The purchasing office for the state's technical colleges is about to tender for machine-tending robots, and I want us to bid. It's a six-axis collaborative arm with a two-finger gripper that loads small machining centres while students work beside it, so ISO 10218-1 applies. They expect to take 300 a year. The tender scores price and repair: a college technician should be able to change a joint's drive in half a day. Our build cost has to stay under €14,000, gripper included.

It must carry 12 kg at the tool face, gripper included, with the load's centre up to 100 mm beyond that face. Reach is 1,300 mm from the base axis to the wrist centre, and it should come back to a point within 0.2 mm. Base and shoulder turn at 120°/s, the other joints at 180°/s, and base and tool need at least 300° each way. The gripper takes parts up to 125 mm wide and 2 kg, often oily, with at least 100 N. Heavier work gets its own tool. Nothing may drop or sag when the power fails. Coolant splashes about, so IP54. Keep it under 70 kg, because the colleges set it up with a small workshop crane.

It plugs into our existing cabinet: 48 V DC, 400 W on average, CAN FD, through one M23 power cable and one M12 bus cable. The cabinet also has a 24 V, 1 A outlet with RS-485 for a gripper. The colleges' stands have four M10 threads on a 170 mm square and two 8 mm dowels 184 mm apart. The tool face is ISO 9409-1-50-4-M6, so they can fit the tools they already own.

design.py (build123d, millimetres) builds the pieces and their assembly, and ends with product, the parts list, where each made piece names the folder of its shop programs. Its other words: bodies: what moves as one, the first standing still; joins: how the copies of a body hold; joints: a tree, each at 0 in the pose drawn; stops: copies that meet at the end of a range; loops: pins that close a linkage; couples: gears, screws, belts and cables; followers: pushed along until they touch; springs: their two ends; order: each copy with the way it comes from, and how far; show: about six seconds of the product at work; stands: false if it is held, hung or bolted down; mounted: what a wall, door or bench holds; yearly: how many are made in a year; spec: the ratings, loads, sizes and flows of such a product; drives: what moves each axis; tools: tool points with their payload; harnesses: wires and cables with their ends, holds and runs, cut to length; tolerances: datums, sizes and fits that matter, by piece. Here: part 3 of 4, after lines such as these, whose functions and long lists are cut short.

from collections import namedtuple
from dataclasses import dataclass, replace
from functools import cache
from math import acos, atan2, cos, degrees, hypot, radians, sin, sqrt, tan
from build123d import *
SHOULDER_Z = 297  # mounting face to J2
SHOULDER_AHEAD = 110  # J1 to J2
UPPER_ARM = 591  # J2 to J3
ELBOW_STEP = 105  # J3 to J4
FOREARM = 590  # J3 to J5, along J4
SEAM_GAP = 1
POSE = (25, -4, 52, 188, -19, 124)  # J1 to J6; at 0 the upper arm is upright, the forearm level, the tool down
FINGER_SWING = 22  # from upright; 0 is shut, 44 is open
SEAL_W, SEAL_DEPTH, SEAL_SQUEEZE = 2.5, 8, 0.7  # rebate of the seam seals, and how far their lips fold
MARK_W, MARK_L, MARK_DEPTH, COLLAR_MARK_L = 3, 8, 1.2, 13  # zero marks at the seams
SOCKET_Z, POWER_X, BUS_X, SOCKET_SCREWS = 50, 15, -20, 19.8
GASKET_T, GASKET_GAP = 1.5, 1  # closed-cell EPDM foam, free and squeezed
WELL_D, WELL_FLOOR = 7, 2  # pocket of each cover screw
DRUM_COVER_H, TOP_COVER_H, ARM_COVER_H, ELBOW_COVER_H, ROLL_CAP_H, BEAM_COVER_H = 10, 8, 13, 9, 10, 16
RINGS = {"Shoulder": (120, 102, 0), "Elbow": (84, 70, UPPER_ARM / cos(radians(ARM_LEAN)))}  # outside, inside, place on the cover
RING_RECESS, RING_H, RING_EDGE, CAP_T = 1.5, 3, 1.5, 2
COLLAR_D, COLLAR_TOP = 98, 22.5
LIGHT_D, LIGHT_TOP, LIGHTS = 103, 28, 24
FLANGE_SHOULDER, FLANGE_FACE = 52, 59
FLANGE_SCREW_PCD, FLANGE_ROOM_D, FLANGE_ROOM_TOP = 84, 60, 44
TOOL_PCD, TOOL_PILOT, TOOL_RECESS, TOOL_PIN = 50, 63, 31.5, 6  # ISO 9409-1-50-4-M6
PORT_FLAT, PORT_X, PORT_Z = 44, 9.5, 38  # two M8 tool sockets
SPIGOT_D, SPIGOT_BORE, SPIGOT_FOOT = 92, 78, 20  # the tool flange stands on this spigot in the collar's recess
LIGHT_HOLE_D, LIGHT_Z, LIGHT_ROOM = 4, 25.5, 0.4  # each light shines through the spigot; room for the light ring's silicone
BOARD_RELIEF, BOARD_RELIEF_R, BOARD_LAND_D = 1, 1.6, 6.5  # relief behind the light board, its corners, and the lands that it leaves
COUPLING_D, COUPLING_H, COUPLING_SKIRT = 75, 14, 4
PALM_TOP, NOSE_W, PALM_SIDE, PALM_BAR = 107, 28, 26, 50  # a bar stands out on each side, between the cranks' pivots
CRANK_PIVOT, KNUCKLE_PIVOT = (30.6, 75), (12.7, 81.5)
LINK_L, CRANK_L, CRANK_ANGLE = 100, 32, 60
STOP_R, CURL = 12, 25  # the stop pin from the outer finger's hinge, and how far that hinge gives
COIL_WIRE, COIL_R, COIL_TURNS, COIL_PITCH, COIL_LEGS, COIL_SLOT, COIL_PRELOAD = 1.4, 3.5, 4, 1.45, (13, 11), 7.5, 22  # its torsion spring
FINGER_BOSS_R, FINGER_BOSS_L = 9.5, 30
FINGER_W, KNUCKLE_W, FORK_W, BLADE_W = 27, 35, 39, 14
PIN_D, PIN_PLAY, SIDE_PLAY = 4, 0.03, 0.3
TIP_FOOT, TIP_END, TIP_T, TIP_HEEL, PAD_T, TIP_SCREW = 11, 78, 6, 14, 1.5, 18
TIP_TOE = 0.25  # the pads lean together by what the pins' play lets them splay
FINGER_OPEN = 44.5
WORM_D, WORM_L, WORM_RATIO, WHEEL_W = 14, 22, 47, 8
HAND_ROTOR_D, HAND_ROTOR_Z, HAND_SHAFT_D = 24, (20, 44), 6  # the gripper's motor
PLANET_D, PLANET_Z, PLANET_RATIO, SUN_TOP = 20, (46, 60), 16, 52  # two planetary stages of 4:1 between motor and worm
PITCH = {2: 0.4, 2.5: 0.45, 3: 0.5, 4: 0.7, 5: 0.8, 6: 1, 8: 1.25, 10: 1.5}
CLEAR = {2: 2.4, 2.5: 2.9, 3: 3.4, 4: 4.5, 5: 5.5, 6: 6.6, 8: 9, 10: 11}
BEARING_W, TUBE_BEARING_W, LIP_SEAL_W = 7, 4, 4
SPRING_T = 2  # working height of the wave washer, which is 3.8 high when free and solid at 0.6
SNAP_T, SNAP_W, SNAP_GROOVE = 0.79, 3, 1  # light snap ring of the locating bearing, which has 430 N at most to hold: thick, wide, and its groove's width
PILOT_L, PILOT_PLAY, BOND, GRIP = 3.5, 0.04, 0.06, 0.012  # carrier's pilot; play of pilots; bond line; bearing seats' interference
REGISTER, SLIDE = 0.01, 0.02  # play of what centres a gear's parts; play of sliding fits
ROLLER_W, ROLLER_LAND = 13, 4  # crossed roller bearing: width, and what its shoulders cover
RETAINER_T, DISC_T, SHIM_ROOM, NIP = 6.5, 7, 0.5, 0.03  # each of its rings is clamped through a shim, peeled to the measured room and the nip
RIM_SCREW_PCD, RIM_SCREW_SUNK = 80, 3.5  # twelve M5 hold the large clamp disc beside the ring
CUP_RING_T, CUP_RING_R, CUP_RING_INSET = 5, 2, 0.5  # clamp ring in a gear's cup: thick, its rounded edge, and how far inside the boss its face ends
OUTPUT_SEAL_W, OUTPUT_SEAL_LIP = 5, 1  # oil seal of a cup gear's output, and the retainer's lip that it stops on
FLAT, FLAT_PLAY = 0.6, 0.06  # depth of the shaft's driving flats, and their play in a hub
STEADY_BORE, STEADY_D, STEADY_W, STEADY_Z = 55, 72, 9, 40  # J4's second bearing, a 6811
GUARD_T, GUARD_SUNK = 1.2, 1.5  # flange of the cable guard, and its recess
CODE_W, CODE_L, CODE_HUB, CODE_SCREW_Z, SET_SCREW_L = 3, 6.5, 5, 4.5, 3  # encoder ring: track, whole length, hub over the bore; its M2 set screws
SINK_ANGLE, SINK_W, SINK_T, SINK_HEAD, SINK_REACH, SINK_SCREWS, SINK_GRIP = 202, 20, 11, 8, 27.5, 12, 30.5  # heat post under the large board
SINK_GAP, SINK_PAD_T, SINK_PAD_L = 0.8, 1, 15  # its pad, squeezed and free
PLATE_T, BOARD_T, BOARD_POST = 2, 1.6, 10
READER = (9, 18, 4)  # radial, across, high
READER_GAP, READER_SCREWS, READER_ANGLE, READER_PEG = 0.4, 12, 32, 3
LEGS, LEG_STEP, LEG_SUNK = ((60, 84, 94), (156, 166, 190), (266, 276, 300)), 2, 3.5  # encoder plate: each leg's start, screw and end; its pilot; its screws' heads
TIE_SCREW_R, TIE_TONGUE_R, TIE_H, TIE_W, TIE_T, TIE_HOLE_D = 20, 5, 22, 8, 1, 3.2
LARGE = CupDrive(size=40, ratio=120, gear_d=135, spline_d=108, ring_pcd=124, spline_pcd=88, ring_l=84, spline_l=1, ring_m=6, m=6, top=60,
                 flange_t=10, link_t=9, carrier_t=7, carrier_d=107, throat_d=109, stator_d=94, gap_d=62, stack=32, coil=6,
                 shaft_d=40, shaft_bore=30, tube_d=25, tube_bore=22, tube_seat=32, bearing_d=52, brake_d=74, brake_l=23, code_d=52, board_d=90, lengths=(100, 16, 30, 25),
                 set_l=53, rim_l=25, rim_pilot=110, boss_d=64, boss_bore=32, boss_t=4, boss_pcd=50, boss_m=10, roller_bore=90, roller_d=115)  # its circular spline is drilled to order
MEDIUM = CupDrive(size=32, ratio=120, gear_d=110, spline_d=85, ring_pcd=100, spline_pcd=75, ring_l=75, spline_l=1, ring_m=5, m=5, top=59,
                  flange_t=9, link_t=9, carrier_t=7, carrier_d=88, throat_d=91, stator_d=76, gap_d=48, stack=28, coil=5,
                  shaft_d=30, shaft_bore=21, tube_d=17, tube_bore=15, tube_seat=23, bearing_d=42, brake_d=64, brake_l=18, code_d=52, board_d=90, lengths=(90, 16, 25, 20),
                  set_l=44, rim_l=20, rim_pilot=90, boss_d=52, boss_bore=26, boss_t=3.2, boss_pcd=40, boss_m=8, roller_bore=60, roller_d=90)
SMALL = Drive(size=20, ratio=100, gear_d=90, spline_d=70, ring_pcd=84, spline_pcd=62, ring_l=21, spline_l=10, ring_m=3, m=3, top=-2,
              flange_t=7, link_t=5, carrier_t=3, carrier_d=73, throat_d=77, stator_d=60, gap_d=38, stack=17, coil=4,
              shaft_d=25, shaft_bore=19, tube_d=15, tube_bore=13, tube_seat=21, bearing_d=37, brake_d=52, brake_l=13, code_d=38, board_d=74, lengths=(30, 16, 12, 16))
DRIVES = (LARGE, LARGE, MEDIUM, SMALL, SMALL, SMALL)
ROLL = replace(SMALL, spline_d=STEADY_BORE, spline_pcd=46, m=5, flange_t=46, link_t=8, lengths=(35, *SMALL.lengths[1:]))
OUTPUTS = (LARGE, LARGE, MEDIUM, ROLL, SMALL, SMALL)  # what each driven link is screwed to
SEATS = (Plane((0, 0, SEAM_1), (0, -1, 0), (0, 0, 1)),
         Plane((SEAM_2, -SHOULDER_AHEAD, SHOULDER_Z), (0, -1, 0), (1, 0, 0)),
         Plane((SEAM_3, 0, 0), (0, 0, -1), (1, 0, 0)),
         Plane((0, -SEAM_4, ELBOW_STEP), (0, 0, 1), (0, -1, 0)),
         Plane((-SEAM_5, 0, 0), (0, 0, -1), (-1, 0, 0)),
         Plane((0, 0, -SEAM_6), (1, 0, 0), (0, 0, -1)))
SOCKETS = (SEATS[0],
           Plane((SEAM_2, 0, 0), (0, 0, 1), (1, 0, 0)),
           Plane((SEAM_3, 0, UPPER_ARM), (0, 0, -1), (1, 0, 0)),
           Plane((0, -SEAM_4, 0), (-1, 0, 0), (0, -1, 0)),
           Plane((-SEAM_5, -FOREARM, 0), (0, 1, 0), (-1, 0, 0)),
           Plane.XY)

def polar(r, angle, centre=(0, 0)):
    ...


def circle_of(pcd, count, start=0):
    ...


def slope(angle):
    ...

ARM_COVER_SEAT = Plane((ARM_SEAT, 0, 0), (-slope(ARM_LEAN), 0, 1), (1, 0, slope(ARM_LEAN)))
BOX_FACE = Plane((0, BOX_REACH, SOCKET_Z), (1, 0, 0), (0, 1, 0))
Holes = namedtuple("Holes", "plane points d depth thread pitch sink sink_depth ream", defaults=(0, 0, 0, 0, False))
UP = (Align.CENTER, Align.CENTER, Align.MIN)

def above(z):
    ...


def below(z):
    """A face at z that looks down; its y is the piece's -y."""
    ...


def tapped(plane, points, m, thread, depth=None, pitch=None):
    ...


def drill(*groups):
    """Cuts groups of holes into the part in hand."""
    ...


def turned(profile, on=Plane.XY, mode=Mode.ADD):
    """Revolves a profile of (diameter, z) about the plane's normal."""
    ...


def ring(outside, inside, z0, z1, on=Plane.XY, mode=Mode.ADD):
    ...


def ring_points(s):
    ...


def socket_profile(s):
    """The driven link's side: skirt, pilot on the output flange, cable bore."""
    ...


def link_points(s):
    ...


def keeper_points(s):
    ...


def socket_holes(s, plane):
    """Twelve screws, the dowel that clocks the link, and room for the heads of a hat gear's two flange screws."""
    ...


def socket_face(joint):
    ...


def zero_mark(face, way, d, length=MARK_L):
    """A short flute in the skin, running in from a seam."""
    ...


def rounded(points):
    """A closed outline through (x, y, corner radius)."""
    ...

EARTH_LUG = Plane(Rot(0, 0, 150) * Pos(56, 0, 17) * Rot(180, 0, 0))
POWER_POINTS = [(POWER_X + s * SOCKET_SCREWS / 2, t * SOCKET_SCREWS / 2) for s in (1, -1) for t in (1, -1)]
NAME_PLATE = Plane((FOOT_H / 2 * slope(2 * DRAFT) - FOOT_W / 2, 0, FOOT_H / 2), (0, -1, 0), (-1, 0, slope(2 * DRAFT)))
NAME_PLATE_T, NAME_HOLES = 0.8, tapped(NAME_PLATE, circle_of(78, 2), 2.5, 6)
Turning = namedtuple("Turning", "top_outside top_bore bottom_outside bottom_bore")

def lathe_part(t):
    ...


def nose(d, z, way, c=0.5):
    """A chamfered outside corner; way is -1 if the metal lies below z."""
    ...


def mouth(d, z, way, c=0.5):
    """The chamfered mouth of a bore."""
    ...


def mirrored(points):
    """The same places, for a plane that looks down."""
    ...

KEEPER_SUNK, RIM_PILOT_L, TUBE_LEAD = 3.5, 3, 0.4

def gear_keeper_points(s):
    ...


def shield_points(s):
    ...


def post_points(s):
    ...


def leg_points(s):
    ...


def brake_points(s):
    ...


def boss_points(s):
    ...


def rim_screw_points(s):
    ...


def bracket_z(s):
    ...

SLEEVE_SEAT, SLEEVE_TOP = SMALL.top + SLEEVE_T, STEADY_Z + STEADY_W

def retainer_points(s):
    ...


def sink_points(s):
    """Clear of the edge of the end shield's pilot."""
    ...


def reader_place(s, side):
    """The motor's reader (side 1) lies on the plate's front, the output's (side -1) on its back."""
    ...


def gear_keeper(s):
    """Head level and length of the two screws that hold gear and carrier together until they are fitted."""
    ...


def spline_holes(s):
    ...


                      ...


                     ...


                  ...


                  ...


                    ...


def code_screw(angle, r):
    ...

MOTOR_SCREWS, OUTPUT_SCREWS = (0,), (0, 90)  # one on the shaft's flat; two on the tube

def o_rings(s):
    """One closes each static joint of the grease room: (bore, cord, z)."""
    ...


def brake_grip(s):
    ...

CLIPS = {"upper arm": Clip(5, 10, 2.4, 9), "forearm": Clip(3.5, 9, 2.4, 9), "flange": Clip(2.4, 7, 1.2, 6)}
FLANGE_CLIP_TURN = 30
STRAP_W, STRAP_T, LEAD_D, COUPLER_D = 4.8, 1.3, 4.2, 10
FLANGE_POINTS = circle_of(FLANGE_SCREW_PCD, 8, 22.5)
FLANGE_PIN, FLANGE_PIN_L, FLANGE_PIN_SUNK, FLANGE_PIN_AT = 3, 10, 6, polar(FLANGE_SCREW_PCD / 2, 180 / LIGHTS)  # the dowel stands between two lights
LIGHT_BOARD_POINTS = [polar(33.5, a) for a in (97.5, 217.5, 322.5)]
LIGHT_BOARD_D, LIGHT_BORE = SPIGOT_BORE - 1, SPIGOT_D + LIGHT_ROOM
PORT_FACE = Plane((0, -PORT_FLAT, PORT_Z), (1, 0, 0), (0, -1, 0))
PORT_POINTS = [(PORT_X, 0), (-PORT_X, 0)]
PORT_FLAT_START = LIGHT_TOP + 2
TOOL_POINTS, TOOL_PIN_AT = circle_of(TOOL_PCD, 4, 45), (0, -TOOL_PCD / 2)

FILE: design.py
COLLAR = Turning([], mouth(SPIGOT_D, COLLAR_TOP, -1, 0.3) + [(SPIGOT_D, SPIGOT_FOOT), (SMALL.link_bore, SPIGOT_FOOT)],
                 nose(COLLAR_D, SEAM_GAP, 1, 0.3) + [(COLLAR_D, COLLAR_TOP)], socket_profile(SMALL)[1:-1])
COLLAR_HOLES = [tapped(above(SPIGOT_FOOT), FLANGE_POINTS, 3, 9, 9), Holes(above(SPIGOT_FOOT), [FLANGE_PIN_AT], FLANGE_PIN, FLANGE_PIN_SUNK, ream=True)]
COLLAR_MARKS = [zero_mark(socket_face(5), (0, -1, 0), COLLAR_D, COLLAR_MARK_L)]


def make_collar():
    with BuildPart() as collar:
        lathe_part(COLLAR)
        drill(*socket_holes(SMALL, SOCKETS[5]), *COLLAR_HOLES, *COLLAR_MARKS)
    return collar.part


TOOL_FLANGE = Turning(nose(TOOL_PILOT - 0.02, FLANGE_FACE, -1) + [(TOOL_PILOT - 0.02, FLANGE_SHOULDER)] + nose(COLLAR_D, FLANGE_SHOULDER, -1, 1) + [(COLLAR_D, LIGHT_TOP)],
                      mouth(TOOL_RECESS, FLANGE_FACE, -1) + [(TOOL_RECESS, FLANGE_FACE - 6), (0, FLANGE_FACE - 6)],
                      nose(SPIGOT_D - SLIDE, SPIGOT_FOOT, 1, 0.4) + [(SPIGOT_D - SLIDE, LIGHT_TOP), (COLLAR_D, LIGHT_TOP)],
                      mouth(SPIGOT_BORE, SPIGOT_FOOT, 1, 0.3) + [(SPIGOT_BORE, LIGHT_TOP)] + mouth(FLANGE_ROOM_D, LIGHT_TOP, 1) + [(FLANGE_ROOM_D, FLANGE_ROOM_TOP), (0, FLANGE_ROOM_TOP)])
FLANGE_HOLES = [Holes(above(FLANGE_SHOULDER), FLANGE_POINTS, CLEAR[3], FLANGE_SHOULDER - SPIGOT_FOOT, sink=6, sink_depth=5),
                tapped(above(FLANGE_FACE), TOOL_POINTS, 6, 10, 12), Holes(above(FLANGE_FACE), [TOOL_PIN_AT], TOOL_PIN, 7, ream=True)]
FLANGE_UNDER_HOLES = [Holes(below(SPIGOT_FOOT), mirrored([FLANGE_PIN_AT]), FLANGE_PIN + 0.1, FLANGE_PIN_L - FLANGE_PIN_SUNK + 1),  # the spigot centres it; the dowel only clocks it
                      tapped(below(LIGHT_TOP), mirrored(LIGHT_BOARD_POINTS), 3, 6)]
LIGHT_HOLES = [Holes(Plane((x, y, LIGHT_Z), (0, 0, 1), (x, y, 0)), [(0, 0)], LIGHT_HOLE_D, (SPIGOT_D - SPIGOT_BORE) / 2 + 0.5) for x, y in circle_of(SPIGOT_D, LIGHTS)]
PORT_HOLES = tapped(PORT_FACE, PORT_POINTS, 8, 10, 18, 0.5)


def board_relief():
    """Keeps the flange off the light board's vias: the board rests on three lands round its screws, where it has no copper."""
    with BuildSketch() as relief:
        Circle(LIGHT_BOARD_D / 2 - BOARD_RELIEF_R)
        with Locations(*LIGHT_BOARD_POINTS):
            Circle(BOARD_LAND_D / 2 + BOARD_RELIEF_R, mode=Mode.SUBTRACT)
        offset(amount=BOARD_RELIEF_R)
    return relief.sketch


def make_tool_flange():
    with BuildPart() as flange:
        lathe_part(TOOL_FLANGE)
        with Locations((0, -PORT_FLAT, PORT_FLAT_START)):
            Box(COLLAR_D, COLLAR_D, COLLAR_D, align=(Align.CENTER, Align.MAX, Align.MIN), mode=Mode.SUBTRACT)
        extrude(above(LIGHT_TOP) * board_relief(), BOARD_RELIEF, mode=Mode.SUBTRACT)
        drill(*FLANGE_HOLES, *FLANGE_UNDER_HOLES, *LIGHT_HOLES, PORT_HOLES)
    return flange.part


LIGHT_H = LIGHT_TOP - COLLAR_TOP - LIGHT_ROOM


def make_light_ring():
    """A translucent bead, widest at z = 0."""
    bore, foot, crest, half = LIGHT_BORE / 2, COLLAR_D / 2, LIGHT_D / 2, LIGHT_H / 2
    with BuildPart() as light:
        with BuildSketch(Plane.XZ):
            with BuildLine():
                Polyline((foot, -half), (bore, -half), (bore, half), (foot, half))
                ThreePointArc((foot, half), (crest, 0), (foot, -half))
            make_face()
        revolve()
    return light.part


def light_board_outline():
    with BuildSketch() as outline:
        Circle(LIGHT_BOARD_D / 2)
        with Locations(*mirrored(LIGHT_BOARD_POINTS)):
            Circle(1.6, mode=Mode.SUBTRACT)
    return outline.sketch


def make_light_board():
    with BuildPart() as board:
        extrude(light_board_outline(), BOARD_T)
    return board.part


# ================================================================ gripper
PALM_POINTS = [(s * 7, t * 31) for s in (1, -1) for t in (1, -1)]
PALM_SCREW_Z, PALM_PILOT = 42, 30
BOOT_D, BOOT_L, BOOT_ANGLE, BOOT_RAKE = 9, 22, 60, 55  # strain relief of its lead, raked the way that the lead winds
BOOT = Plane(Rot(0, 0, BOOT_ANGLE) * Plane.YZ.location * Pos(0, COUPLING_H + 6, COUPLING_D / 2 - 3) * Rot(0, -BOOT_RAKE, 0))
COUPLING = Turning([], mouth(PALM_PILOT, COUPLING_H, -1) + [(PALM_PILOT, COUPLING_H - 3)],
                   nose(COUPLING_D, -COUPLING_SKIRT, 1) + [(COUPLING_D, COUPLING_H)],
                   mouth(TOOL_PILOT + 0.02, -COUPLING_SKIRT, 1) + [(TOOL_PILOT + 0.02, 0), (PALM_PILOT, 0), (PALM_PILOT, COUPLING_H - 3)])
COUPLING_HOLES = [Holes(above(COUPLING_H), TOOL_POINTS, CLEAR[6], COUPLING_H, sink=11, sink_depth=6.5), tapped(above(COUPLING_H), PALM_POINTS, 5, 9, 11),
                  Holes(above(COUPLING_H), [TOOL_PIN_AT], TOOL_PIN + 0.1, COUPLING_H)]  # the pilot centres it; the dowel only clocks it


def make_gripper_coupling():
    with BuildPart() as coupling:
        lathe_part(COUPLING)
        drill(*COUPLING_HOLES)
    return coupling.part


def both_sides(half):
    return half + [(-x, y, r) for x, y, r in half[::-1]]


WHEEL_R = CRANK_PIVOT[0] - WORM_D / 2 - 0.1

def hand_rotor_profile(play=0):
    """The motor's rotor with the sun wheel on its shaft."""
    (foot, top), d, shaft = HAND_ROTOR_Z, HAND_ROTOR_D + play, HAND_SHAFT_D + play
    return [(0, foot - play), (d, foot - play), (d, top + play), (shaft, top + play), (shaft, SUN_TOP + play), (0, SUN_TOP + play)]


def worm_profile(play=0):
    """The planet carrier with the worm on its shaft."""
    (foot, top), d, shaft = PLANET_Z, PLANET_D + play, HAND_SHAFT_D + play
    start, end = CRANK_PIVOT[1] - WORM_L / 2 - play, CRANK_PIVOT[1] + WORM_L / 2 + play
    return [(0, foot - play), (d, foot - play), (d, top + play), (shaft, top + play), (shaft, start), (WORM_D + play, start), (WORM_D + play, end), (0, end)]


def gripper_rotor():
    with BuildPart() as part:
        turned(hand_rotor_profile())
    return part.part


def gripper_worm():
    with BuildPart() as worm:
        turned(worm_profile())
        turned(hand_rotor_profile(0.1), mode=Mode.SUBTRACT)
    return worm.part


def gripper_palm():
    """The case of the bought drive unit, with motor, planetary and worm gears and controller inside."""
    r, (x, z) = COUPLING_D / 2, CRANK_PIVOT
    with BuildPart() as palm:
        extrude(Plane.XZ * rounded(both_sides([(22, 38, 0), (x + 10, z - 10, 14), (x + 10, z + 9, 9), (19, z + 14, 4), (17, PALM_TOP, 3)])), 30, both=True)
        Cylinder(x + 12, PALM_TOP, align=UP, mode=Mode.INTERSECT)
        turned([(0, COUPLING_H - 2.5), (PALM_PILOT - PILOT_PLAY, COUPLING_H - 2.5), (PALM_PILOT - PILOT_PLAY, COUPLING_H), (2 * r - 1, COUPLING_H), (2 * r, COUPLING_H + 1), (2 * r - 2, 50), (2 * r - 14, 64), (0, 64)])
        side = both_sides([(r + 1, 0, 0), (r + 1, 44, 0), (PALM_SIDE, 54, 6), (PALM_SIDE, z - 7, 2), (PALM_SIDE - 7, z, 1), (NOSE_W / 2, z, 0), (NOSE_W / 2, PALM_TOP + 1, 0)])
        extrude(Plane.YZ * rounded(side), 50, both=True, mode=Mode.INTERSECT)
        with Locations((x + 12, 0, z + 8), (-x - 12, 0, z + 8)):
            Box(40, BLADE_W + SIDE_PLAY, 42, mode=Mode.SUBTRACT)
        for cheek in (Plane.XZ.offset(NOSE_W / 2), Plane.XZ.offset(-r)):
            with BuildSketch(cheek), GridLocations(PALM_BAR + 40, 0, 2, 1), Locations((0, z + 7)):
                RectangleRounded(40, 30, 6)
            extrude(amount=r - NOSE_W / 2, mode=Mode.SUBTRACT)
        turned([(0, -2), (BOOT_D, -2), (BOOT_D, 3), (LEAD_D + 1.5, BOOT_L), (0, BOOT_L)], BOOT)
        turned(hand_rotor_profile(0.1), mode=Mode.SUBTRACT)
        turned(worm_profile(0.1), mode=Mode.SUBTRACT)
        with BuildSketch(Plane.XZ), Locations(CRANK_PIVOT, (-x, z)):
            Circle(WHEEL_R + 0.5)
        extrude(amount=WHEEL_W / 2 + SIDE_PLAY, both=True, mode=Mode.SUBTRACT)
        front = Plane.XZ.offset(30)
        drill(Holes(front, [CRANK_PIVOT, (-x, z)], 8.05, 60), Holes(front, [KNUCKLE_PIVOT, (-KNUCKLE_PIVOT[0], KNUCKLE_PIVOT[1])], PIN_D + 0.05, 60),
              Holes(above(z), PALM_POINTS, CLEAR[5], z - COUPLING_H, sink=9.5, sink_depth=z - PALM_SCREW_Z))
    return palm.part


def palm_pad():
    with BuildPart() as pad:
        with BuildSketch(above(PALM_TOP)):
            RectangleRounded(28, NOSE_W - 2, 2)
        extrude(amount=2)
        chamfer(pad.edges().group_by(Axis.Z)[-1], 0.8)
    return pad.part


def bar(length, r0, r1):
    """A link's outline along x, round at both ends."""
    lean = degrees(atan2(r0 - r1, sqrt(length ** 2 - (r0 - r1) ** 2)))
    (a, b), (c, d) = polar(r0, 90 - lean), polar(r1, 90 - lean, (length, 0))
    with BuildSketch() as outline:
        with BuildLine():
            ThreePointArc((a, b), (-r0, 0), (a, -b))
            Line((a, -b), (c, -d))
            ThreePointArc((c, -d), (length + r1, 0), (c, d))
            Line((c, d), (a, b))
        make_face()
    return outline.sketch


# Each finger is a five-bar linkage. A spring holds the outer finger against a stop on its crank, so that the pads stay parallel; work that meets
# the inner knuckle, or the foot of a pad, straightens that hinge, and the tip curls round it. In the crank's frame the far pivot lies at (LINK_L, 0).
CRANK_END = polar(CRANK_L, -CRANK_ANGLE)
FINGER_L = hypot(LINK_L - CRANK_END[0], CRANK_END[1])
FINGER_LEAN = degrees(atan2(-CRANK_END[1], LINK_L - CRANK_END[0]))
FINGER_PLACE = Location(CRANK_END, FINGER_LEAN)
# Where the spring's legs leave its coil, seen from the outer finger: one bears on the stop pin, the other lies along the crank.
COIL_START, COIL_END = degrees(acos((COIL_R + (COIL_WIRE + PIN_D) / 2) / STOP_R)), 90 - CRANK_ANGLE - FINGER_LEAN
COIL_WRAP = 360 * COIL_TURNS + COIL_END - COIL_START
COIL_L = COIL_PITCH * COIL_WRAP / 360
SPRING_LEGS = [Plane((*polar(COIL_R, angle), side * COIL_L / 2), (0, 0, 1), (*polar(1, angle + side * 90), 0)) for angle, side in ((COIL_START, -1), (COIL_END, 1))]
FINGER_HOLES = Holes(above(FINGER_W / 2), [(0, 0), (STOP_R, 0), (FINGER_L, 0)], PIN_D - 0.01, FINGER_W, ream=True)
KNUCKLE_HOLES = Holes(above(FORK_W / 2), [(0, 0), (LINK_L, 0)], PIN_D - 0.01, FORK_W, ream=True)
PHALANX_PIVOT = (CRANK_PIVOT[0] - KNUCKLE_PIVOT[0], CRANK_PIVOT[1] - KNUCKLE_PIVOT[1])
PHALANX_HOLES = Holes(above(BLADE_W / 2), [(0, 0), PHALANX_PIVOT], PIN_D + PIN_PLAY, BLADE_W, ream=True)
TIP_SLOT, TIP_SLOT_W, TIP_HEEL_END = 2, BLADE_W + 0.1, TIP_SCREW + 8
TIP_PLACE = Plane((PAD_T - KNUCKLE_PIVOT[0] + TIP_END * slope(TIP_TOE), 0, 0), (*polar(1, 90 + TIP_TOE), 0), (*polar(1, TIP_TOE), 0))  # on the phalanx
PHALANX_SCREW = tapped(Plane(TIP_PLACE.offset(TIP_HEEL - TIP_SLOT).location * Rot(180, 0, 0)), [(TIP_SCREW, 0)], 4, 10, 10)  # tapped right through
TIP_HOLE = Holes(below(0), [(TIP_SCREW, 0)], CLEAR[4], TIP_HEEL, sink=7.5, sink_depth=4)


def stop_slot(width):
    with BuildSketch() as slot:
        with BuildLine(mode=Mode.PRIVATE) as path:
            CenterArc((0, 0), STOP_R, -CURL, CURL)
        SlotArc(path.edge(), width)
    return FINGER_PLACE * slot.sketch


def spring_pocket():
    """In the crank's end, with x toward its shaft; a web is left for the spring's leg."""
    web, reach, floor = COIL_R + COIL_WIRE / 2, STOP_R + 6, COIL_LEGS[1] + 1.5
    return Location(CRANK_END, 180 - CRANK_ANGLE) * rounded([(-reach, -reach, 0), (web + 0.5, -reach, 0), (web + 0.5, -web, 0), (floor, -web, 0), (floor, reach, 0), (-reach, reach, 0)])


def gripper_crank():
    """An output of the drive unit: the outer knuckle on its worm wheel's shaft."""
    with BuildPart() as crank:
        with BuildSketch():
            add(Rot(0, 0, -CRANK_ANGLE) * bar(CRANK_L, 7, 6))
            add(FINGER_PLACE * Rot(0, 0, -CURL / 2) * bar(STOP_R - 1, 5.5, 7))
            add(stop_slot(PIN_D + PIN_PLAY), mode=Mode.SUBTRACT)
        extrude(amount=BLADE_W / 2, both=True)
        extrude(spring_pocket(), COIL_SLOT / 2, both=True, mode=Mode.SUBTRACT)
        Cylinder(4, NOSE_W)
        with Locations(Rot(0, 0, 90 - 4)):  # the worm wheel's sector
            Cylinder(WHEEL_R, WHEEL_W, FINGER_OPEN + 8, align=(Align.NONE, Align.NONE, Align.CENTER))
        drill(Holes(above(BLADE_W / 2), [CRANK_END], PIN_D + PIN_PLAY, BLADE_W))
    return crank.part


def make_finger_spring():
    with BuildPart() as spring:
        ring(2 * COIL_R + COIL_WIRE, 2 * COIL_R - COIL_WIRE, -(COIL_L + COIL_WIRE) / 2, (COIL_L + COIL_WIRE) / 2)
        for leg, length in zip(SPRING_LEGS, COIL_LEGS):
            with Locations(leg):
                Cylinder(COIL_WIRE / 2 - 0.005, length, align=UP)
    return spring.part


def forks(length, near, far):
    """The slots at a link's two ends, each as (width, depth from its pivot), seen from the link's back."""
    with BuildSketch() as slots:
        for x, (width, depth) in ((0, near), (length, far)):
            with Locations((x, 0)):
                RectangleRounded(2 * depth, width + SIDE_PLAY, 3.2)
    return slots.sketch


def finger_side():
    with BuildSketch() as side:
        add(bar(FINGER_L, 6.5, 5))
        add(bar(FINGER_BOSS_L, FINGER_BOSS_R, 5))
    return side.sketch


def finger_cuts(): return forks(FINGER_L, (BLADE_W, STOP_R + 9), (BLADE_W, 12))
def knuckle_side(): return bar(LINK_L, 5.5, 5)


def knuckle_cuts():
    with BuildSketch() as cuts:
        add(forks(LINK_L, (NOSE_W, 34), (BLADE_W, 12)))
        for s in (1, -1):  # it narrows beyond the fork
            add(rounded([(26, s * (FORK_W / 2 + 6), 0), (42, s * KNUCKLE_W / 2, 4), (LINK_L + 9, s * KNUCKLE_W / 2, 0), (LINK_L + 9, s * (FORK_W / 2 + 6), 0)][::s]))
    return cuts.sketch


def forked_link(side, width, cuts, holes):
    with BuildPart() as link:
        extrude(side, width / 2, both=True)
        extrude(Plane.XZ * cuts, 10, both=True, mode=Mode.SUBTRACT)
        drill(holes)
    return link.part


def make_outer_finger(): return forked_link(finger_side(), FINGER_W, finger_cuts(), FINGER_HOLES)
def make_inner_knuckle(): return forked_link(knuckle_side(), FORK_W, knuckle_cuts(), KNUCKLE_HOLES)


def phalanx_side():
    (x, y), seat = PHALANX_PIVOT, PHALANX_SCREW.plane.origin.X
    return rounded([(-5, -3.5, 4), (x + 7, y - 7.8, 5), (x + 4.5, y + 3, 6), (seat + 9, TIP_FOOT + 1, 6), (seat + 9, TIP_SCREW + 6, 3),
                    (seat - 6 * slope(TIP_TOE), TIP_SCREW + 6, 0.5), (seat + (TIP_SCREW - 6) * slope(TIP_TOE), 6, 3.2), (-5, 4.5, 4)])


def make_finger_phalanx():
    with BuildPart() as phalanx:
        extrude(phalanx_side(), BLADE_W / 2, both=True)
        drill(PHALANX_HOLES, PHALANX_SCREW)
    return phalanx.part


def tip_outline():
    half = FINGER_W / 2
    return rounded([(TIP_FOOT, -half, 1), (TIP_END, -half, 4), (TIP_END, half, 4), (TIP_FOOT, half, 1)])


def tip_side():
    """The blade and its heel, seen from the side."""
    return rounded([(TIP_FOOT - 1, 0, 0), (TIP_END + 1, 0, 0), (TIP_END + 1, TIP_T, 0), (TIP_HEEL_END, TIP_T, 0), (TIP_HEEL_END, TIP_HEEL, 0), (TIP_FOOT - 1, TIP_HEEL, 0)])


def make_fingertip():
    with BuildPart() as tip:
        extrude(tip_outline(), TIP_HEEL)
        extrude(Plane.XZ * tip_side(), FINGER_W, both=True, mode=Mode.INTERSECT)
        with Locations((TIP_SCREW, 0, TIP_HEEL)):
            Box(2 * TIP_SCREW, TIP_SLOT_W, 2 * TIP_SLOT, mode=Mode.SUBTRACT)
        drill(TIP_HOLE)
    return tip.part


def make_finger_pad():
    with BuildPart() as pad:
        extrude(tip_outline(), PAD_T)
        drill(Holes(above(PAD_T), TIP_HOLE.points, TIP_HOLE.sink, PAD_T))
    return pad.part


# ================================================================ where everything goes, and in what order
BASE = Rot(0, 0, -POSE[0])
SHOULDER = Location()
ARM = Pos(0, -SHOULDER_AHEAD, SHOULDER_Z) * Rot(POSE[1], 0, 0)
ELBOW = ARM * Pos(0, 0, UPPER_ARM) * Rot(POSE[2], 0, 0)
FORE = ELBOW * Pos(0, 0, ELBOW_STEP) * Rot(0, POSE[3], 0)
WRIST = FORE * Pos(0, -FOREARM, 0) * Rot(POSE[4], 0, 0)
FLANGE = WRIST * SEATS[5].location * Rot(0, 0, POSE[5])
HAND = FLANGE * Pos(0, 0, FLANGE_FACE)
LINKS = {"base": BASE, "shoulder": SHOULDER, "upper arm": ARM, "elbow": ELBOW, "forearm": FORE, "wrist": WRIST, "flange": FLANGE}
SIZE_NAMES = {LARGE: "Large", MEDIUM: "Medium", SMALL: "Small"}
FLANGE_NAMES = {**SIZE_NAMES, ROLL: "Roll"}
FLIP = Rot(180, 0, 0)

CHARCOAL, ORANGE, BLACK, SILVER = "#3d3b39 paint", "#f4601e paint", "black anodised", "aluminium"
CAST, WROUGHT, COVER_PLASTIC = "aluminium A356", "aluminium 6061-T6", "PC-ABS"  # the foundry brings the castings to T6, a step that is left out
# Grams of the gear's fixed part, output and wave generator, of stator, rotor and brake; N m of motor, brake, joint rated and peak; degrees a second.
# Rated is the lesser of motor x ratio x 0.8 and the gear's mean torque limit (451, 216, 64); peak is the gear's repeated peak.
RATINGS = {LARGE: ((1000, 150, 550, 1250, 380, 620), 4.2, 5, 400, 617, 120),
           MEDIUM: ((500, 90, 300, 680, 190, 360), 2.0, 2.5, 190, 353, 180),
           SMALL: ((470, 300, 120, 270, 65, 170), 0.85, 1.2, 64, 107, 180)}

TUBE_BEARINGS = {25: 6705, 17: 6703, 15: 6702}
READERS = {"Motor": "magnetic encoder read head, SPI, 5 V, with a locating peg and leads",
           "Output": "absolute multiturn magnetic encoder read head with a battery-free Wiegand turn counter, SPI, 5 V, with a locating peg and leads"}

pieces, places, joins, joints, couples, loops, drives, stops, springs, followers = {}, {}, [], [], [], [], [], [], [], []
bodies = {name: [] for name in LINKS}
cartridges = []


def point(frame, *at):
    return [round(v, 3) for v in (frame * Pos(*at)).position]


def way(frame, *along):
    return [round(v, 6) for v in (frame * Pos(*(along or (0, 0, 1)))).position - frame.position]


def made(name, material, finish, **more):
    pieces[name] = {"folder": name.lower().replace(" ", "_"), "material": material, "finish": finish, **more}
    return name


def bought(name, what, finish=None, grams=None, **more):
    pieces[name] = {"bought": what, **({"finish": finish, "grams": grams} if finish else {}), **more}
    return name


def thread(male, d, pitch, start, end):
    return {"male": male, "d": d, "pitch": pitch, "from": list(start), "to": list(end)}


def copy(name, body, place):
    places.setdefault(name, []).append(place)
    bodies.setdefault(body, []).append(f"{name}-{len(places[name])}")
    return bodies[body][-1]


def put(frame, travel, *copies):
    """A step of the order: these come in along the frame's z, from below if the travel is negative."""
    return {"put": list(copies), "from": way(frame, 0, 0, 1 if travel > 0 else -1), "travel": abs(travel)}


def group(name, first, *steps):
    return {"group": name, "steps": [{"put": [first]}, *steps]}


def screws(m, length, body, frame, points, lock=True):
    """Cap screws with their heads on the frame's XY plane, as a step."""
    name = bought(f"Screw M{m}x{length}" + ", thread lock" * lock, f"ISO4762 M{m}x{length}")
    pieces[name]["finish"] = "blackened steel"
    return put(frame, length + 5, *(copy(name, body, frame * Pos(*p)) for p in points))


def join(kind, *pairs):
    joins.extend([a, b, kind] for a, b in pairs)


def sides(k):
    """The link that houses joint k's drive, and the one on its output. J3's and J5's drives ride in the link that they move."""
    return list(LINKS.items())[k:k + 2][::-1 if k in (2, 4) else 1]


def oring_on(s, joint, body, frame, travel=20):
    """Lays an O-ring in its groove, as a step."""
    bore, cord, z = o_rings(s)[joint]
    return put(frame, travel, copy(bought(f"{SIZE_NAMES[s]} {joint} O-ring", f"ORING {int(bore)}x{cord}", "black rubber", 1, material="rubber NBR"), body, frame * Pos(0, 0, z)))


def second_bearing(k, frame, out, flange):
    """Gives the steps that press it on J4's output flange, and slip its sleeve over it."""
    (fixed, _), (output, _) = sides(k)
    bearing = f"sealed ball bearing 6811-2RS, clearance C2, {STEADY_BORE} x {STEADY_D} x {STEADY_W}"
    inner = copy(bought("Roll bearing inner ring", bearing, "steel", 35), output, out * Pos(0, 0, STEADY_Z))
    outer = copy(bought("Roll bearing outer ring", bearing, "steel", 48), fixed, frame * Pos(0, 0, STEADY_Z))
    join("press", (inner, flange))
    return [put(frame, 30, inner, outer)], [put(frame, 90, copy(made("Roll sleeve", "steel C45", "blackened steel"), fixed, frame))]


def hat_gear(k, frame, out, flange):
    """A hollow gear unit on the carrier. Gives wave generator, output, the steps on the output flange, and those on the carrier."""
    s, size, (fixed, _), (output, _) = DRIVES[k], SIZE_NAMES[DRIVES[k]], *sides(k)
    grams, long, (head, keeper_l) = RATINGS[s][0], s.face - s.board + 10, gear_keeper(s)
    gear = f"strain wave reducer with crossed roller bearing, hollow hat type, size {s.size}, {s.ratio}:1"
    holes = [thread(False, s.m, PITCH[s.m], (*p, s.spline_top), (*p, s.spline_top - spline_holes(s).thread)) for p in spline_holes(s).points]
    case = copy(bought(f"{size} flexspline and outer ring", gear, "steel", grams[0]), fixed, frame)
    spline = copy(bought(f"{size} circular spline", gear, "steel", grams[1], threads=holes), output, out)
    wave = copy(bought(f"{size} wave generator", gear, "steel", grams[2]), f"J{k + 1} rotor", frame)
    held_by = spline_holes(s).points if OUTPUTS[k] is ROLL else keeper_points(s)  # at J5 and J6 the link's screws go on through the flange
    return wave, spline, [], [oring_on(s, "carrier", fixed, frame, long), put(frame, long, case, spline, wave), screws(3, keeper_l, fixed, frame * Pos(0, 0, head), gear_keeper_points(s)),
                              oring_on(s, "flange", output, out), put(frame, long, f"@J{k + 1} output"), screws(s.m, s.lengths[2], output, out * Pos(0, 0, s.face), held_by)]


def cup_gear(k, frame, out, flange):
    """The same for a gear set: bearing, housing and cup go onto the output flange, circular spline and wave generator onto the motor."""
    s, size, (fixed, _), (output, _) = DRIVES[k], SIZE_NAMES[DRIVES[k]], *sides(k)
    grams, long = RATINGS[s][0], s.face - s.board + 10
    gear = f"strain wave reducer, cup type component set, size {s.size}, {s.ratio}:1"
    bearing = f"sealed crossed roller bearing, {s.roller_bore} x {s.roller_d} x {ROLLER_W}"
    housing = copy(made(f"{size} gear housing", WROUGHT, SILVER), fixed, frame)
    retainer = copy(made(f"{size} bearing retainer", "steel C45", "blackened steel"), fixed, frame)
    disc = copy(made(f"{size} clamp disc", "steel C45", "blackened steel"), output, out)
    under_heads = out * Pos(0, 0, s.cup_floor - CUP_RING_T)
    clamp = copy(made(f"{size} cup clamp ring", "steel C45", "blackened steel"), output, under_heads)
    lip = bought(f"{size} output seal", "rotary shaft seal, {} x {} x {}".format(*output_seal(s)), "black rubber", 12, material="rubber NBR")
    lip = copy(lip, fixed, frame * Pos(0, 0, s.top - OUTPUT_SEAL_LIP) * FLIP)
    rim = copy(bought(f"{size} circular spline", gear, "steel", grams[0]), fixed, frame)
    cup = copy(bought(f"{size} flexspline", gear, "steel", grams[1]), output, out)
    wave = copy(bought(f"{size} wave generator", gear, "steel", grams[2]), f"J{k + 1} rotor", frame)
    inner = copy(bought(f"{size} output bearing inner ring", bearing, "steel", 2 * s.roller_bore), output, out * Pos(0, 0, s.roller))
    outer = copy(bought(f"{size} output bearing outer ring", bearing, "steel", 2 * s.roller_d), fixed, frame * Pos(0, 0, s.roller))
    shims = [copy(bought(f"{size} {name} shim", f"laminated steel shim ring {bore} x {bore + 2 * ROLLER_LAND} x 0.8, in leaves of 0.025", "steel", 4), body, place)
             for name, bore, body, place in (("outer", s.roller_d - 2 * ROLLER_LAND, fixed, frame * Pos(0, 0, s.roller_top - NIP)), ("inner", s.roller_bore, output, out * Pos(0, 0, s.hub_face)))]
    join("press", (inner, flange), (lip, retainer))
    rim_screws = [screws(5, 12, output, out * Pos(0, 0, s.boss_top + RIM_SCREW_SUNK) * FLIP, rim_screw_points(s))] if s is LARGE else []
    return (wave, cup,
            [group(f"J{k + 1} retainer", retainer, put(frame, -20, lip), oring_on(s, "retainer", fixed, frame, -20)),
             put(frame, -long, f"@J{k + 1} retainer"), put(frame, -long, shims[0]), put(frame, -long, inner, outer), put(frame, -long, housing),
             screws(3, 12, fixed, frame * Pos(0, 0, s.top), retainer_points(s)), put(frame, -long, shims[1]), put(frame, -long, disc), *rim_screws,
             put(frame, -long, cup), put(frame, -long, clamp), screws(s.boss_m, s.lengths[2], output, under_heads * FLIP, boss_points(s))],
            [put(frame, long, wave), oring_on(s, "carrier", fixed, frame, long), put(frame, long, rim), oring_on(s, "housing", fixed, frame), put(frame, long, f"@J{k + 1} output"),
             screws(3, s.rim_l + 10, fixed, frame * Pos(0, 0, s.seat + KEEPER_SUNK) * FLIP, gear_keeper_points(s))])


def encoder_ring(name, what, body, frame, travel, seat, flat, angles):
    """Slides a ring on and tightens its set screws; gives the steps."""
    holes = [thread(False, 2, PITCH[2], *(point(code_screw(angle, r).location) for r in ((seat + CODE_HUB) / 2, seat / 2))) for angle in angles]
    hub = copy(bought(f"{name} encoder ring", f"{what} x {seat}, on a set-screw hub", "blackened steel", 25, threads=holes), body, frame)
    tops = [frame * code_screw(angle, seat / 2 - flat + SET_SCREW_L).location for angle in angles]
    screw = bought(f"Set screw M2x{SET_SCREW_L}, thread lock", f"ISO4026 M2x{SET_SCREW_L}")
    return [put(frame, travel, hub), *(put(top, 5, copy(screw, body, top)) for top in tops)]


def heat_path(s, body, frame):
    """The heat post on the end shield, and its pad; gives the steps."""
    foot = frame * Pos(0, 0, s.leg_foot) * Rot(0, 0, SINK_ANGLE) * FLIP
    post = copy(made(f"{SIZE_NAMES[s]} heat post", WROUGHT, SILVER), body, foot * Rot(90, 0, 0))
    pad = bought("Thermal pad", f"insulating thermal pad {SINK_PAD_L} x {SINK_W} x {SINK_PAD_T}, 6 W/m K", "grey plastic", 1, material="silicone")
    pad = copy(pad, body, foot * Pos(SINK_REACH, 0, s.leg_foot - s.board - SINK_GAP))
    join("glue", (pad, post))  # it is tacky on that side
    return [put(foot, 50, post), screws(3, 35, body, foot * Pos(0, 0, SINK_GRIP), sink_points(s)), put(foot, 10, pad)]


def cartridge(k):
    """Builds joint k's cartridge aside and screws it into its casting; gives the steps."""
    s, o, joint = DRIVES[k], OUTPUTS[k], f"J{k + 1}"
    (fixed, housing), (output, link) = sides(k)
    parent, child = list(LINKS)[k:k + 2]
    spinning, size, board_size = f"{joint} rotor", SIZE_NAMES[s], "Small" if s is SMALL else "Large"
    frame, out = housing * SEATS[k].location, link * SOCKETS[k].location
    at = lambda z: frame * Pos(0, 0, z)
    grams, motor_nm, brake_nm, rated, peak, speed = RATINGS[s]
    motor = f"frameless brushless motor {s.stator_d} x {s.stack}, 48 V, {motor_nm} N m"
    brake = f"spring-applied disc brake with a hardened splined hub, 48 V, {brake_nm} N m"
    sized = lambda what, sizes: f"{what}, " + " x ".join(map(str, sizes))
    bearing = sized(f"sealed ball bearing 68{s.shaft_d // 5:02d}-2RS", motor_bearing(s))
    steady = sized(f"sealed ball bearing {TUBE_BEARINGS[s.tube_d]}-2RS", tube_bearing(s))

    carrier = copy(made(f"{size} motor carrier", WROUGHT, SILVER), fixed, frame)
    shield = copy(made(f"{size} end shield", WROUGHT, SILVER), fixed, frame)
    shaft = copy(made(f"{size} rotor shaft", "steel C45", "blackened steel"), spinning, frame)
    flange = copy(made(f"{FLANGE_NAMES[o]} output flange", "steel C45", "blackened steel"), output, out)
    tube = copy(made(f"{size} cable tube", "steel C45", "blackened steel"), output, out)
    plate = copy(made(f"{size} encoder plate", WROUGHT, SILVER), fixed, frame)
    board_frame = at(s.board) * FLIP
    board = copy(made(f"{board_size} drive board", "FR4", "green"), fixed, board_frame)
    bracket = made("Tie bracket", "stainless steel 304", "stainless steel")
    rear_tie, front_tie = board_frame * Pos(-TIE_SCREW_R, 0, BOARD_T), out * Pos(-TIE_SCREW_R, 0, bracket_z(o))
    rear_bracket = copy(bracket, fixed, rear_tie)
    if k < 5:
        front_bracket, front_screw = copy(bracket, output, front_tie), TIE_T
    else:  # under the light board there is room for a clip only
        front_tie *= Rot(0, 0, FLANGE_CLIP_TURN)
        front_bracket, front_screw = copy(clip_piece("flange"), output, front_tie), CLIPS["flange"].t

    wave, spline, on_flange, on_carrier = (cup_gear if s.cup else hat_gear)(k, frame, out, flange)
    on_neck, on_gear = second_bearing(k, frame, out, flange) if o is ROLL else ([], [])
    winding = copy(bought(f"{size} stator", motor, "copper", grams[3]), fixed, frame)
    magnets = copy(bought(f"{size} rotor", motor, "blackened steel", grams[4]), spinning, frame)
    magnet = copy(bought(f"{size} brake", brake, "blackened steel", round(0.91 * grams[5])), fixed, frame)
    disc = copy(bought(f"{size} brake disc", brake, "steel", round(0.04 * grams[5])), spinning, frame)
    hub = copy(bought(f"{size} brake hub", brake, "steel", round(0.05 * grams[5])), spinning, frame)
    seats = (s.shoulder, s.rear_bearing - BEARING_W)
    inners = [copy(bought(f"{size} bearing inner ring", bearing, "steel", s.shaft_d // 3), spinning, at(z)) for z in seats]
    outers = [copy(bought(f"{size} bearing outer ring", bearing, "steel", s.shaft_d // 2), fixed, at(z)) for z in seats]
    spring = copy(bought(f"{size} wave washer", f"bearing preload wave washer {s.bearing_d}, free height 3.8, about 120 N at {SPRING_T}", "blackened steel", 2), fixed, at(seats[1] - SPRING_T))
    snap = copy(bought(f"{size} snap ring", f"light single-turn snap ring for a bore of {s.bearing_d}, spring steel {SNAP_W} x {SNAP_T}", "blackened steel", round(s.bearing_d / 19, 1), flexible=True), fixed, at(s.front_bearing))
    lip = copy(bought(f"{size} lip seal", sized("rotary shaft seal", gear_seal(s)), "black rubber", 3, material="rubber NBR"), fixed, at(s.bottom + PILOT_L - LIP_SEAL_W))
    inner_lip = copy(bought(f"{size} tube seal", sized("rotary shaft seal", tube_seal(s)), "black rubber", 2, material="rubber NBR"), spinning, at(s.cam_top - s.tube_seal_w))
    steady_inner = copy(bought(f"{size} tube bearing inner ring", steady, "steel", s.tube_d // 8), output, out * Pos(0, 0, s.plate))
    steady_outer = copy(bought(f"{size} tube bearing outer ring", steady, "steel", s.tube_d // 6), spinning, at(s.plate))
    seal = copy(bought(f"{size} seam seal", f"axial face seal {s.gear_d + 2 * SEAL_W:g}", "black rubber", 8, material="rubber NBR"), fixed, frame)
    motor_ring = encoder_ring(f"{size} motor", f"incremental magnetic encoder ring {s.code_d}", spinning, at(s.plate), -20, s.stub_d, FLAT, MOTOR_SCREWS)
    output_ring = encoder_ring(f"{size} output", f"absolute magnetic encoder ring, 20 bit, {s.code_d}", output, at(s.plate - PLATE_T) * FLIP, 30, s.tube_d, 0, OUTPUT_SCREWS)
    reader_frames = [frame * reader_place(s, side) for side in (1, -1)]
    readers = [copy(bought(f"{name} encoder reader", what, "black plastic", 3), fixed, place) for (name, what), place in zip(READERS.items(), reader_frames)]
    guard = bought(f"{size} cable guard", f"edge protection bush {s.tube_bore}", "black rubber", 1, material="TPE")
    guards = [copy(guard, output, out * place) for place in (Pos(0, 0, s.face - GUARD_SUNK), Pos(0, 0, s.tube_end) * FLIP)]
    pin_l = 2 * ((o.pin_depth + o.link_t - 1) // 2)
    pin = copy(bought(f"Dowel {o.m}x{pin_l}", f"ISO2338 {o.m}x{pin_l}"), output, out * Pos(o.spline_pcd / 2, 0, o.face - o.pin_depth))
    post = bought(f"Spacer M3x{BOARD_POST}", f"hexagon spacer M3 x {BOARD_POST}, male-female", "brass", 2, material="brass C360",
                  threads=[along_z(True, 3, PITCH[3], 0, -6), along_z(False, 3, PITCH[3], BOARD_POST, BOARD_POST - 7)])
    posts = [copy(post, fixed, at(s.plate - PLATE_T) * Pos(*p) * FLIP) for p in post_points(s)]

    # Only stator and rotor are bonded. The brake disc floats on its hub's spline, and the tube slides in its bearing, so that gear and brake come off once the encoder rings are loosened.
    # Tube and output flange are both of steel, so that warmth takes nothing from their press fit; tube and dowel get retaining compound too.
    join("glue", (winding, carrier), (magnets, shaft))
    join("press", *((piece, shaft) for piece in (*inners, wave, hub, inner_lip, steady_outer)), (lip, carrier), (tube, flange), (pin, flange), *((g, tube) for g in guards),
         (seal, f"{fixed.capitalize()}-1"))
    limit = 165 if k == 2 else 360  # the controller keeps the links from meeting
    zero = {2: -90, 4: -90}.get(k, 0)  # the arm stretched out
    axis = way(LINKS[child], *((0, 0, 1), (1, 0, 0), (1, 0, 0), (0, 1, 0), (1, 0, 0), (0, 0, 1))[k])
    joints.extend([{"name": joint, "type": "hinge", "on": parent, "moves": child, "at": point(frame), "axis": axis, "range": [zero - limit - POSE[k], zero + limit - POSE[k]]},
                   {"name": spinning, "type": "hinge", "on": fixed, "moves": spinning, "at": point(at(s.wall)), "axis": axis}])
    couples.append({"follows": spinning, "drive": joint, "ratio": (-s.ratio if s.cup else s.ratio + 1) * (1 if fixed == parent else -1), "between": [wave, spline], "unit": True})
    drives.append({"joint": joint, "by": [winding, magnets], "rated": rated, "peak": peak, "speed": speed, "brake": True})
    cartridges.append(dict(frame=frame, out=out, board=board, board_frame=board_frame, stator=winding, brake=magnet, readers=list(zip(readers, reader_frames)),
                           ties=((rear_bracket, rear_tie), (front_bracket, front_tie))))
    long = s.face - s.board + 10
    return [group(f"{joint} shaft", shaft, put(frame, -long, magnets), put(frame, -long, inners[1], outers[1]), put(frame, -long, hub),
                  put(frame, -15, steady_inner, steady_outer), put(frame, 15, inner_lip)),
            *(step for step in on_flange if "group" in step),
            group(f"{joint} output", flange, put(frame, -40, tube), put(frame, 20, pin), put(frame, 60, guards[0]),
                  put(frame, 20, front_bracket), screws(3, 6, output, front_tie * Pos(0, 0, front_screw), [(0, 0)]), *(step for step in on_flange if "put" in step)),
            group(f"{joint} readers", plate, *(step for reader, place in zip(readers, reader_frames) for step in
                                               (put(place, 10, reader), screws(2, 6, fixed, place * Pos(0, 0, READER[2]), circle_of(READER_SCREWS, 2, 90))))),
            group(f"{joint} board", board, put(rear_tie, 20, rear_bracket), screws(3, 6, fixed, rear_tie * Pos(0, 0, TIE_T), [(0, 0)]),
                  put(frame, 10, copy(bought("Nut M3", "ISO4032 M3"), fixed, at(s.board) * Pos(-TIE_SCREW_R, 0)))),
            group(f"{joint} cartridge", carrier, put(frame, 20, inners[0], outers[0]), put(frame, 15, snap), put(frame, 15, lip),
                  put(frame, -long, winding), put(frame, -long, f"@{joint} shaft"), put(frame, -long, spring),
                  put(frame, -long, shield), screws(3, 10, fixed, at(s.leg_foot) * FLIP, shield_points(s)),
                  put(frame, -long, magnet, disc), screws(3, s.lengths[3], fixed, at(s.back - brake_grip(s)) * FLIP, mirrored(brake_points(s))),
                  *motor_ring, *on_carrier, *on_neck,
                  put(frame, -50, f"@{joint} readers"), screws(3, s.leg_l + 5, fixed, at(s.plate - PLATE_T + LEG_SUNK) * FLIP, mirrored(leg_points(s))),
                  put(frame, -12, *posts), *output_ring, put(frame, -20, guards[1]),
                  *(heat_path(s, fixed, frame) if s.cup else []),
                  put(frame, -30, f"@{joint} board"), screws(3, 6, fixed, board_frame * Pos(0, 0, BOARD_T), post_points(s))),
            put(frame, long + 30, f"@{joint} cartridge"), *on_gear, screws(s.ring_m, o.lengths[0], fixed, at(SLEEVE_SEAT if o is ROLL else s.top), ring_points(s)), put(frame, 110, seal)]


def link_screws(k):
    s = OUTPUTS[k]
    return screws(s.m, s.lengths[1], sides(k)[1][0], cartridges[k]["out"] * Pos(0, 0, s.link_back), link_points(s))


def link_on(k, finish, name=None, material=CAST):
    """Sets the next link on joint k's output flange."""
    body, frame = sides(k)[1]
    return [put(cartridges[k]["out"], 100, copy(made(name or body.capitalize(), material, finish), body, frame)), link_screws(k)]


def housing_on(k):
    """Fits elbow or wrist with its two cartridges, and sets it on the link before by joint k's output flange."""
    body, frame = sides(k)[0]
    casting, steps = copy(made(body.capitalize(), CAST, ORANGE), body, frame), [*cartridge(k), *cartridge(k + 1)]
    return [*(step for step in steps if "group" in step), group(body, casting, *(step for step in steps if "put" in step)),
            put(cartridges[k]["out"], -100, f"@{body}"), link_screws(k)]


def clip_piece(body):
    return bought(f"{body.capitalize()} cable clip", f"nylon P-clip {CLIPS[body].bore}", "white plastic", 0.2 if body == "flange" else 1, material="PA6")


def clips(body, planes):
    frames = [LINKS[body] * plane.location for plane in planes]
    return [step for frame in frames for step in (put(frame, 20, copy(clip_piece(body), body, frame)), screws(3, 8, body, frame * Pos(0, 0, CLIPS[body].t), [(0, 0)], lock=False))]


def cover(name, gasket_name, body, seat, points, finish, material=COVER_PLASTIC, floor=WELL_FLOOR, seal="foam", gap=GASKET_GAP):
    frame = LINKS[body] * seat.location
    return [put(frame, 30, copy(made(f"{gasket_name} gasket", seal, "black rubber"), body, frame)),
            put(frame, 40, copy(made(name, material, finish), body, frame * Pos(0, 0, gap))),
            screws(3, 8, body, frame * Pos(0, 0, gap + floor), points, lock=False)]


def ring_and_cap(name):
    frame = ARM * ARM_COVER_SEAT.location * Pos(RINGS[name][2], 0, GASKET_GAP + ARM_COVER_H - RING_RECESS)
    trims = [copy(made(f"{name} ring", "ABS", ORANGE), "upper arm", frame), copy(made(f"{name} cap", "ABS", CHARCOAL), "upper arm", frame)]
    join("glue", *((piece, "Upper arm cover-1") for piece in trims))
    return [put(frame, 20, piece) for piece in trims]


POWER_FRAME, BUS_FRAME, EARTH_FRAME = BASE * BOX_FACE.location * Pos(POWER_X, 0), BASE * BOX_FACE.location * Pos(BUS_X, 0), BASE * EARTH_LUG.location
PORT_FRAMES = [FLANGE * PORT_FACE.location * Pos(*p) for p in PORT_POINTS]
LIGHT_BOARD_FRAME = FLANGE * Pos(0, 0, LIGHT_TOP) * FLIP


def along_z(male, d, pitch, z0, z1):
    return thread(male, d, pitch, (0, 0, z0), (0, 0, z1))

def base_steps():
    base, label = copy(made("Base", CAST, CHARCOAL), "base", BASE), BASE * NAME_PLATE.location
    plate = copy(made("Name plate", "aluminium 5052-H32", SILVER), "base", label)
    buttons = [copy(bought("Name plate screw", "ISO7380 M2.5x5"), "base", label * Pos(*p, NAME_PLATE_T)) for p in NAME_HOLES.points]
    power = bought("Power socket", "M23 flange socket, 6 poles, 28 A", "chrome", 45, threads=[along_z(True, 23, 1, 9, 20)])
    bus = bought("Bus socket", "M12 panel socket, 5 poles, M16 x 1.5 shank", "chrome", 18, threads=[along_z(True, 16, 1.5, 0, -10), along_z(True, 12, 1, 5, 15)])
    feed = bought("Power plug", "M23 cable plug, 6 poles, 28 A", "chrome", 110, threads=[along_z(False, 23, 1, 10, 20)])
    line = bought("Bus plug", "M12 cable plug, 5 poles, screened", "chrome", 40, threads=[along_z(False, 12, 1, 7, 15)])
    return [{"put": [base]}, put(label, 10, plate), put(label, 10, *buttons), put(POWER_FRAME, 30, copy(power, "base", POWER_FRAME)),
            screws(2.5, 8, "base", BASE * BOX_FACE.offset(3).location, POWER_POINTS, lock=False), put(BUS_FRAME, 30, copy(bus, "base", BUS_FRAME)),
            put(POWER_FRAME, 30, copy(feed, "base", POWER_FRAME)), put(BUS_FRAME, 30, copy(line, "base", BUS_FRAME)),
            put(EARTH_FRAME, 30, copy(bought("Earth screw", "ISO4762 M4x8"), "base", EARTH_FRAME * Pos(0, 0, 0.8)))]


def flange_steps():
    at = lambda z: FLANGE * Pos(0, 0, z)
    flange = copy(made("Tool flange", WROUGHT, SILVER), "flange", FLANGE)
    port = bought("Tool socket", "M8 panel socket, 4 poles, with leads", "chrome", 6, threads=[along_z(True, 8, 0.5, 0, -8), along_z(True, 8, 1, 3, 9)])
    cap = bought("Socket cap", "M8 sealing cap", "black plastic", 1, threads=[along_z(False, 8, 1, 4, 9)])
    pin = copy(bought(f"Dowel {FLANGE_PIN}x{FLANGE_PIN_L}", f"ISO2338 {FLANGE_PIN}x{FLANGE_PIN_L}"), "flange", at(SPIGOT_FOOT - FLANGE_PIN_SUNK) * Pos(*FLANGE_PIN_AT))
    light = copy(made("Light ring", "PC", "#3df58c plastic"), "flange", at(COLLAR_TOP + LIGHT_H / 2))
    join("press", (pin, "Collar-1"))
    join("glue", (light, "Collar-1"))  # clear silicone, which seals both its faces
    return [group("tool flange", flange, put(PORT_FRAMES[0], 20, *(copy(port, "flange", f) for f in PORT_FRAMES)), put(PORT_FRAMES[0], 15, *(copy(cap, "flange", f) for f in PORT_FRAMES)),
                  put(LIGHT_BOARD_FRAME, 20, copy(made("Light board", "FR4", "green"), "flange", LIGHT_BOARD_FRAME)),
                  screws(3, 6, "flange", LIGHT_BOARD_FRAME * Pos(0, 0, BOARD_T), mirrored(LIGHT_BOARD_POINTS))),
            put(FLANGE, 20, pin), put(FLANGE, 30, light), put(FLANGE, 40, "@tool flange"), screws(3, 35, "flange", at(FLANGE_SHOULDER - FLANGE_HOLES[0].sink_depth), FLANGE_POINTS)]


def finger(side, turn):
    """One finger; gives its crank and the steps that follow the palm."""
    plane = HAND * Rot(0, 0, turn) * Plane.XZ.location  # x outward, y toward the tips, z along the pins
    outer, inner = (plane * Location(pivot, 90 - FINGER_SWING) for pivot in (CRANK_PIVOT, KNUCKLE_PIVOT))
    end = plane * Pos(*polar(LINK_L, 90 - FINGER_SWING, KNUCKLE_PIVOT))
    tip_frame = end * TIP_PLACE.location
    root = outer * FINGER_PLACE
    crank_body, link_body, knuckle_body, tip_body = (f"{side} {part}" for part in ("finger", "outer finger", "knuckle", "fingertip"))
    crank = copy(bought("Outer knuckle", GRIPPER_DRIVE, BLACK, 35), crank_body, outer)
    link = copy(made("Outer finger", WROUGHT, BLACK), link_body, root)
    spring = copy(made("Finger spring", "spring steel", "blackened steel"), crank_body, root)
    knuckle = copy(made("Inner knuckle", WROUGHT, BLACK), knuckle_body, inner)
    phalanx = copy(made("Finger phalanx", WROUGHT, BLACK), tip_body, end)
    tip = copy(made("Fingertip", WROUGHT, SILVER), tip_body, tip_frame)
    pad = copy(made("Finger pad", "rubber NBR", "black rubber"), tip_body, tip_frame * Pos(0, 0, -PAD_T))
    join("glue", (pad, tip))

    def pin(holder, body, frame, x, length, middle=0):
        name = copy(bought(f"Dowel {PIN_D}x{length}", f"ISO2338 {PIN_D}x{length}"), body, frame * Pos(x, 0, middle - length / 2))
        join("press", (name, holder))
        return put(plane, -45 if middle < 0 else 45, name)

    hinge = lambda name, on, frame, **more: joints.append({"name": name, "type": "hinge", "on": on, "moves": name, "at": point(frame), "axis": way(plane, 0, 0, -1), **more})
    hinge(crank_body, "flange", outer, range=[-FINGER_SWING, FINGER_OPEN - FINGER_SWING])
    hinge(link_body, crank_body, root, range=[0, CURL])
    hinge(knuckle_body, "flange", inner)
    hinge(tip_body, knuckle_body, end)
    loops.append({"between": [tip_body, link_body], "at": point(outer, LINK_L, 0), "axis": way(plane)})
    pivot, stop = (pin(link, link_body, root, x, FINGER_W + 1) for x in (0, STOP_R))
    stops.extend({"joint": link_body, "at": at, "between": [*stop["put"], crank]} for at in (0, CURL))
    on_pin, on_crank = (point(root * leg.location, 0, 0, length) for leg, length in zip(SPRING_LEGS, COIL_LEGS))
    springs.append({"copy": spring, "from": [crank_body, on_crank], "to": [link_body, on_pin]})
    followers.append({"joint": link_body, "between": [*stop["put"], crank], "toward": -1})
    return crank, [put(inner * Rot(0, 90, 0), 60, knuckle), *(pin(knuckle, knuckle_body, inner, 0, 12, s * (FORK_W - 12) / 2) for s in (1, -1)),
                   put(root * SPRING_LEGS[1].location, -25, spring), put(root * Rot(0, 90, 0), 40, link), pivot, stop,
                   group(tip_body, phalanx, put(tip_frame, -15, tip), screws(4, 16, tip_body, tip_frame * Pos(0, 0, TIP_HOLE.sink_depth) * FLIP, TIP_HOLE.points), put(tip_frame, -10, pad)),
                   put(inner * Rot(0, 90, 0), 40, f"@{tip_body}"), pin(knuckle, knuckle_body, inner, LINK_L, KNUCKLE_W), pin(link, link_body, outer, LINK_L, FINGER_W + 1)]


GRIPPER_DRIVE = "gripper drive unit: 24 V servo motor with encoder, planetary gearhead and self-locking worm gearbox, two outputs"


def gripper_steps():
    pin = copy(bought(f"Dowel {TOOL_PIN}x14", f"ISO2338 {TOOL_PIN}x14"), "flange", HAND * Pos(*TOOL_PIN_AT, -7))
    palm = copy(bought("Gripper palm", GRIPPER_DRIVE, BLACK, 480), "flange", HAND)
    magnets = copy(bought("Gripper rotor", GRIPPER_DRIVE, "steel", 70), "gripper rotor", HAND)
    worm = copy(bought("Gripper worm", GRIPPER_DRIVE, "steel", 55), "worm", HAND)
    pad = copy(bought("Palm pad", "gripper palm pad 28 x 26", SILVER, 4), "flange", HAND)
    (right, right_steps), (left, left_steps) = finger("right", 0), finger("left", 180)
    join("press", (pin, "Tool flange-1"))
    join("glue", (pad, palm))
    joints.extend({"name": name, "type": "hinge", "on": "flange", "moves": name, "at": point(HAND, 0, 0, z), "axis": way(HAND)}
                  for name, z in (("worm", CRANK_PIVOT[1]), ("gripper rotor", sum(HAND_ROTOR_Z) / 2)))
    couples.extend([{"follows": "worm", "drive": "right finger", "ratio": WORM_RATIO, "between": [worm, right], "unit": True},
                    {"follows": "left finger", "drive": "worm", "ratio": 1 / WORM_RATIO, "between": [left, worm], "unit": True},
                    {"follows": "gripper rotor", "drive": "worm", "ratio": PLANET_RATIO, "between": [magnets, worm], "unit": True}])
    # The motor's 0.11 N m gives 26 N m through the gearhead (80%) and the worm (40%). It runs light at 8800 rpm as the fingers close, and gives that torque
    # only as it stalls on the work, with about 12 W from the lead.
    # The full torque gives 125 N with the fingers shut; as they open, the unit's controller lowers it with their angle, to keep to that force.
    drives.append({"joint": "right finger", "by": [palm, magnets], "rated": 25, "peak": 25, "speed": 70, "brake": True})
    return [put(HAND, 20, pin), put(HAND, 30, copy(made("Gripper coupling", WROUGHT, BLACK), "flange", HAND)),
            screws(6, 16, "flange", HAND * Pos(0, 0, COUPLING_H - COUPLING_HOLES[0].sink_depth), TOOL_POINTS),
            put(HAND, 30, palm, magnets, worm, right, left), screws(5, 35, "flange", HAND * Pos(0, 0, PALM_SCREW_Z), PALM_POINTS), put(HAND, 10, pad), *right_steps, *left_steps]
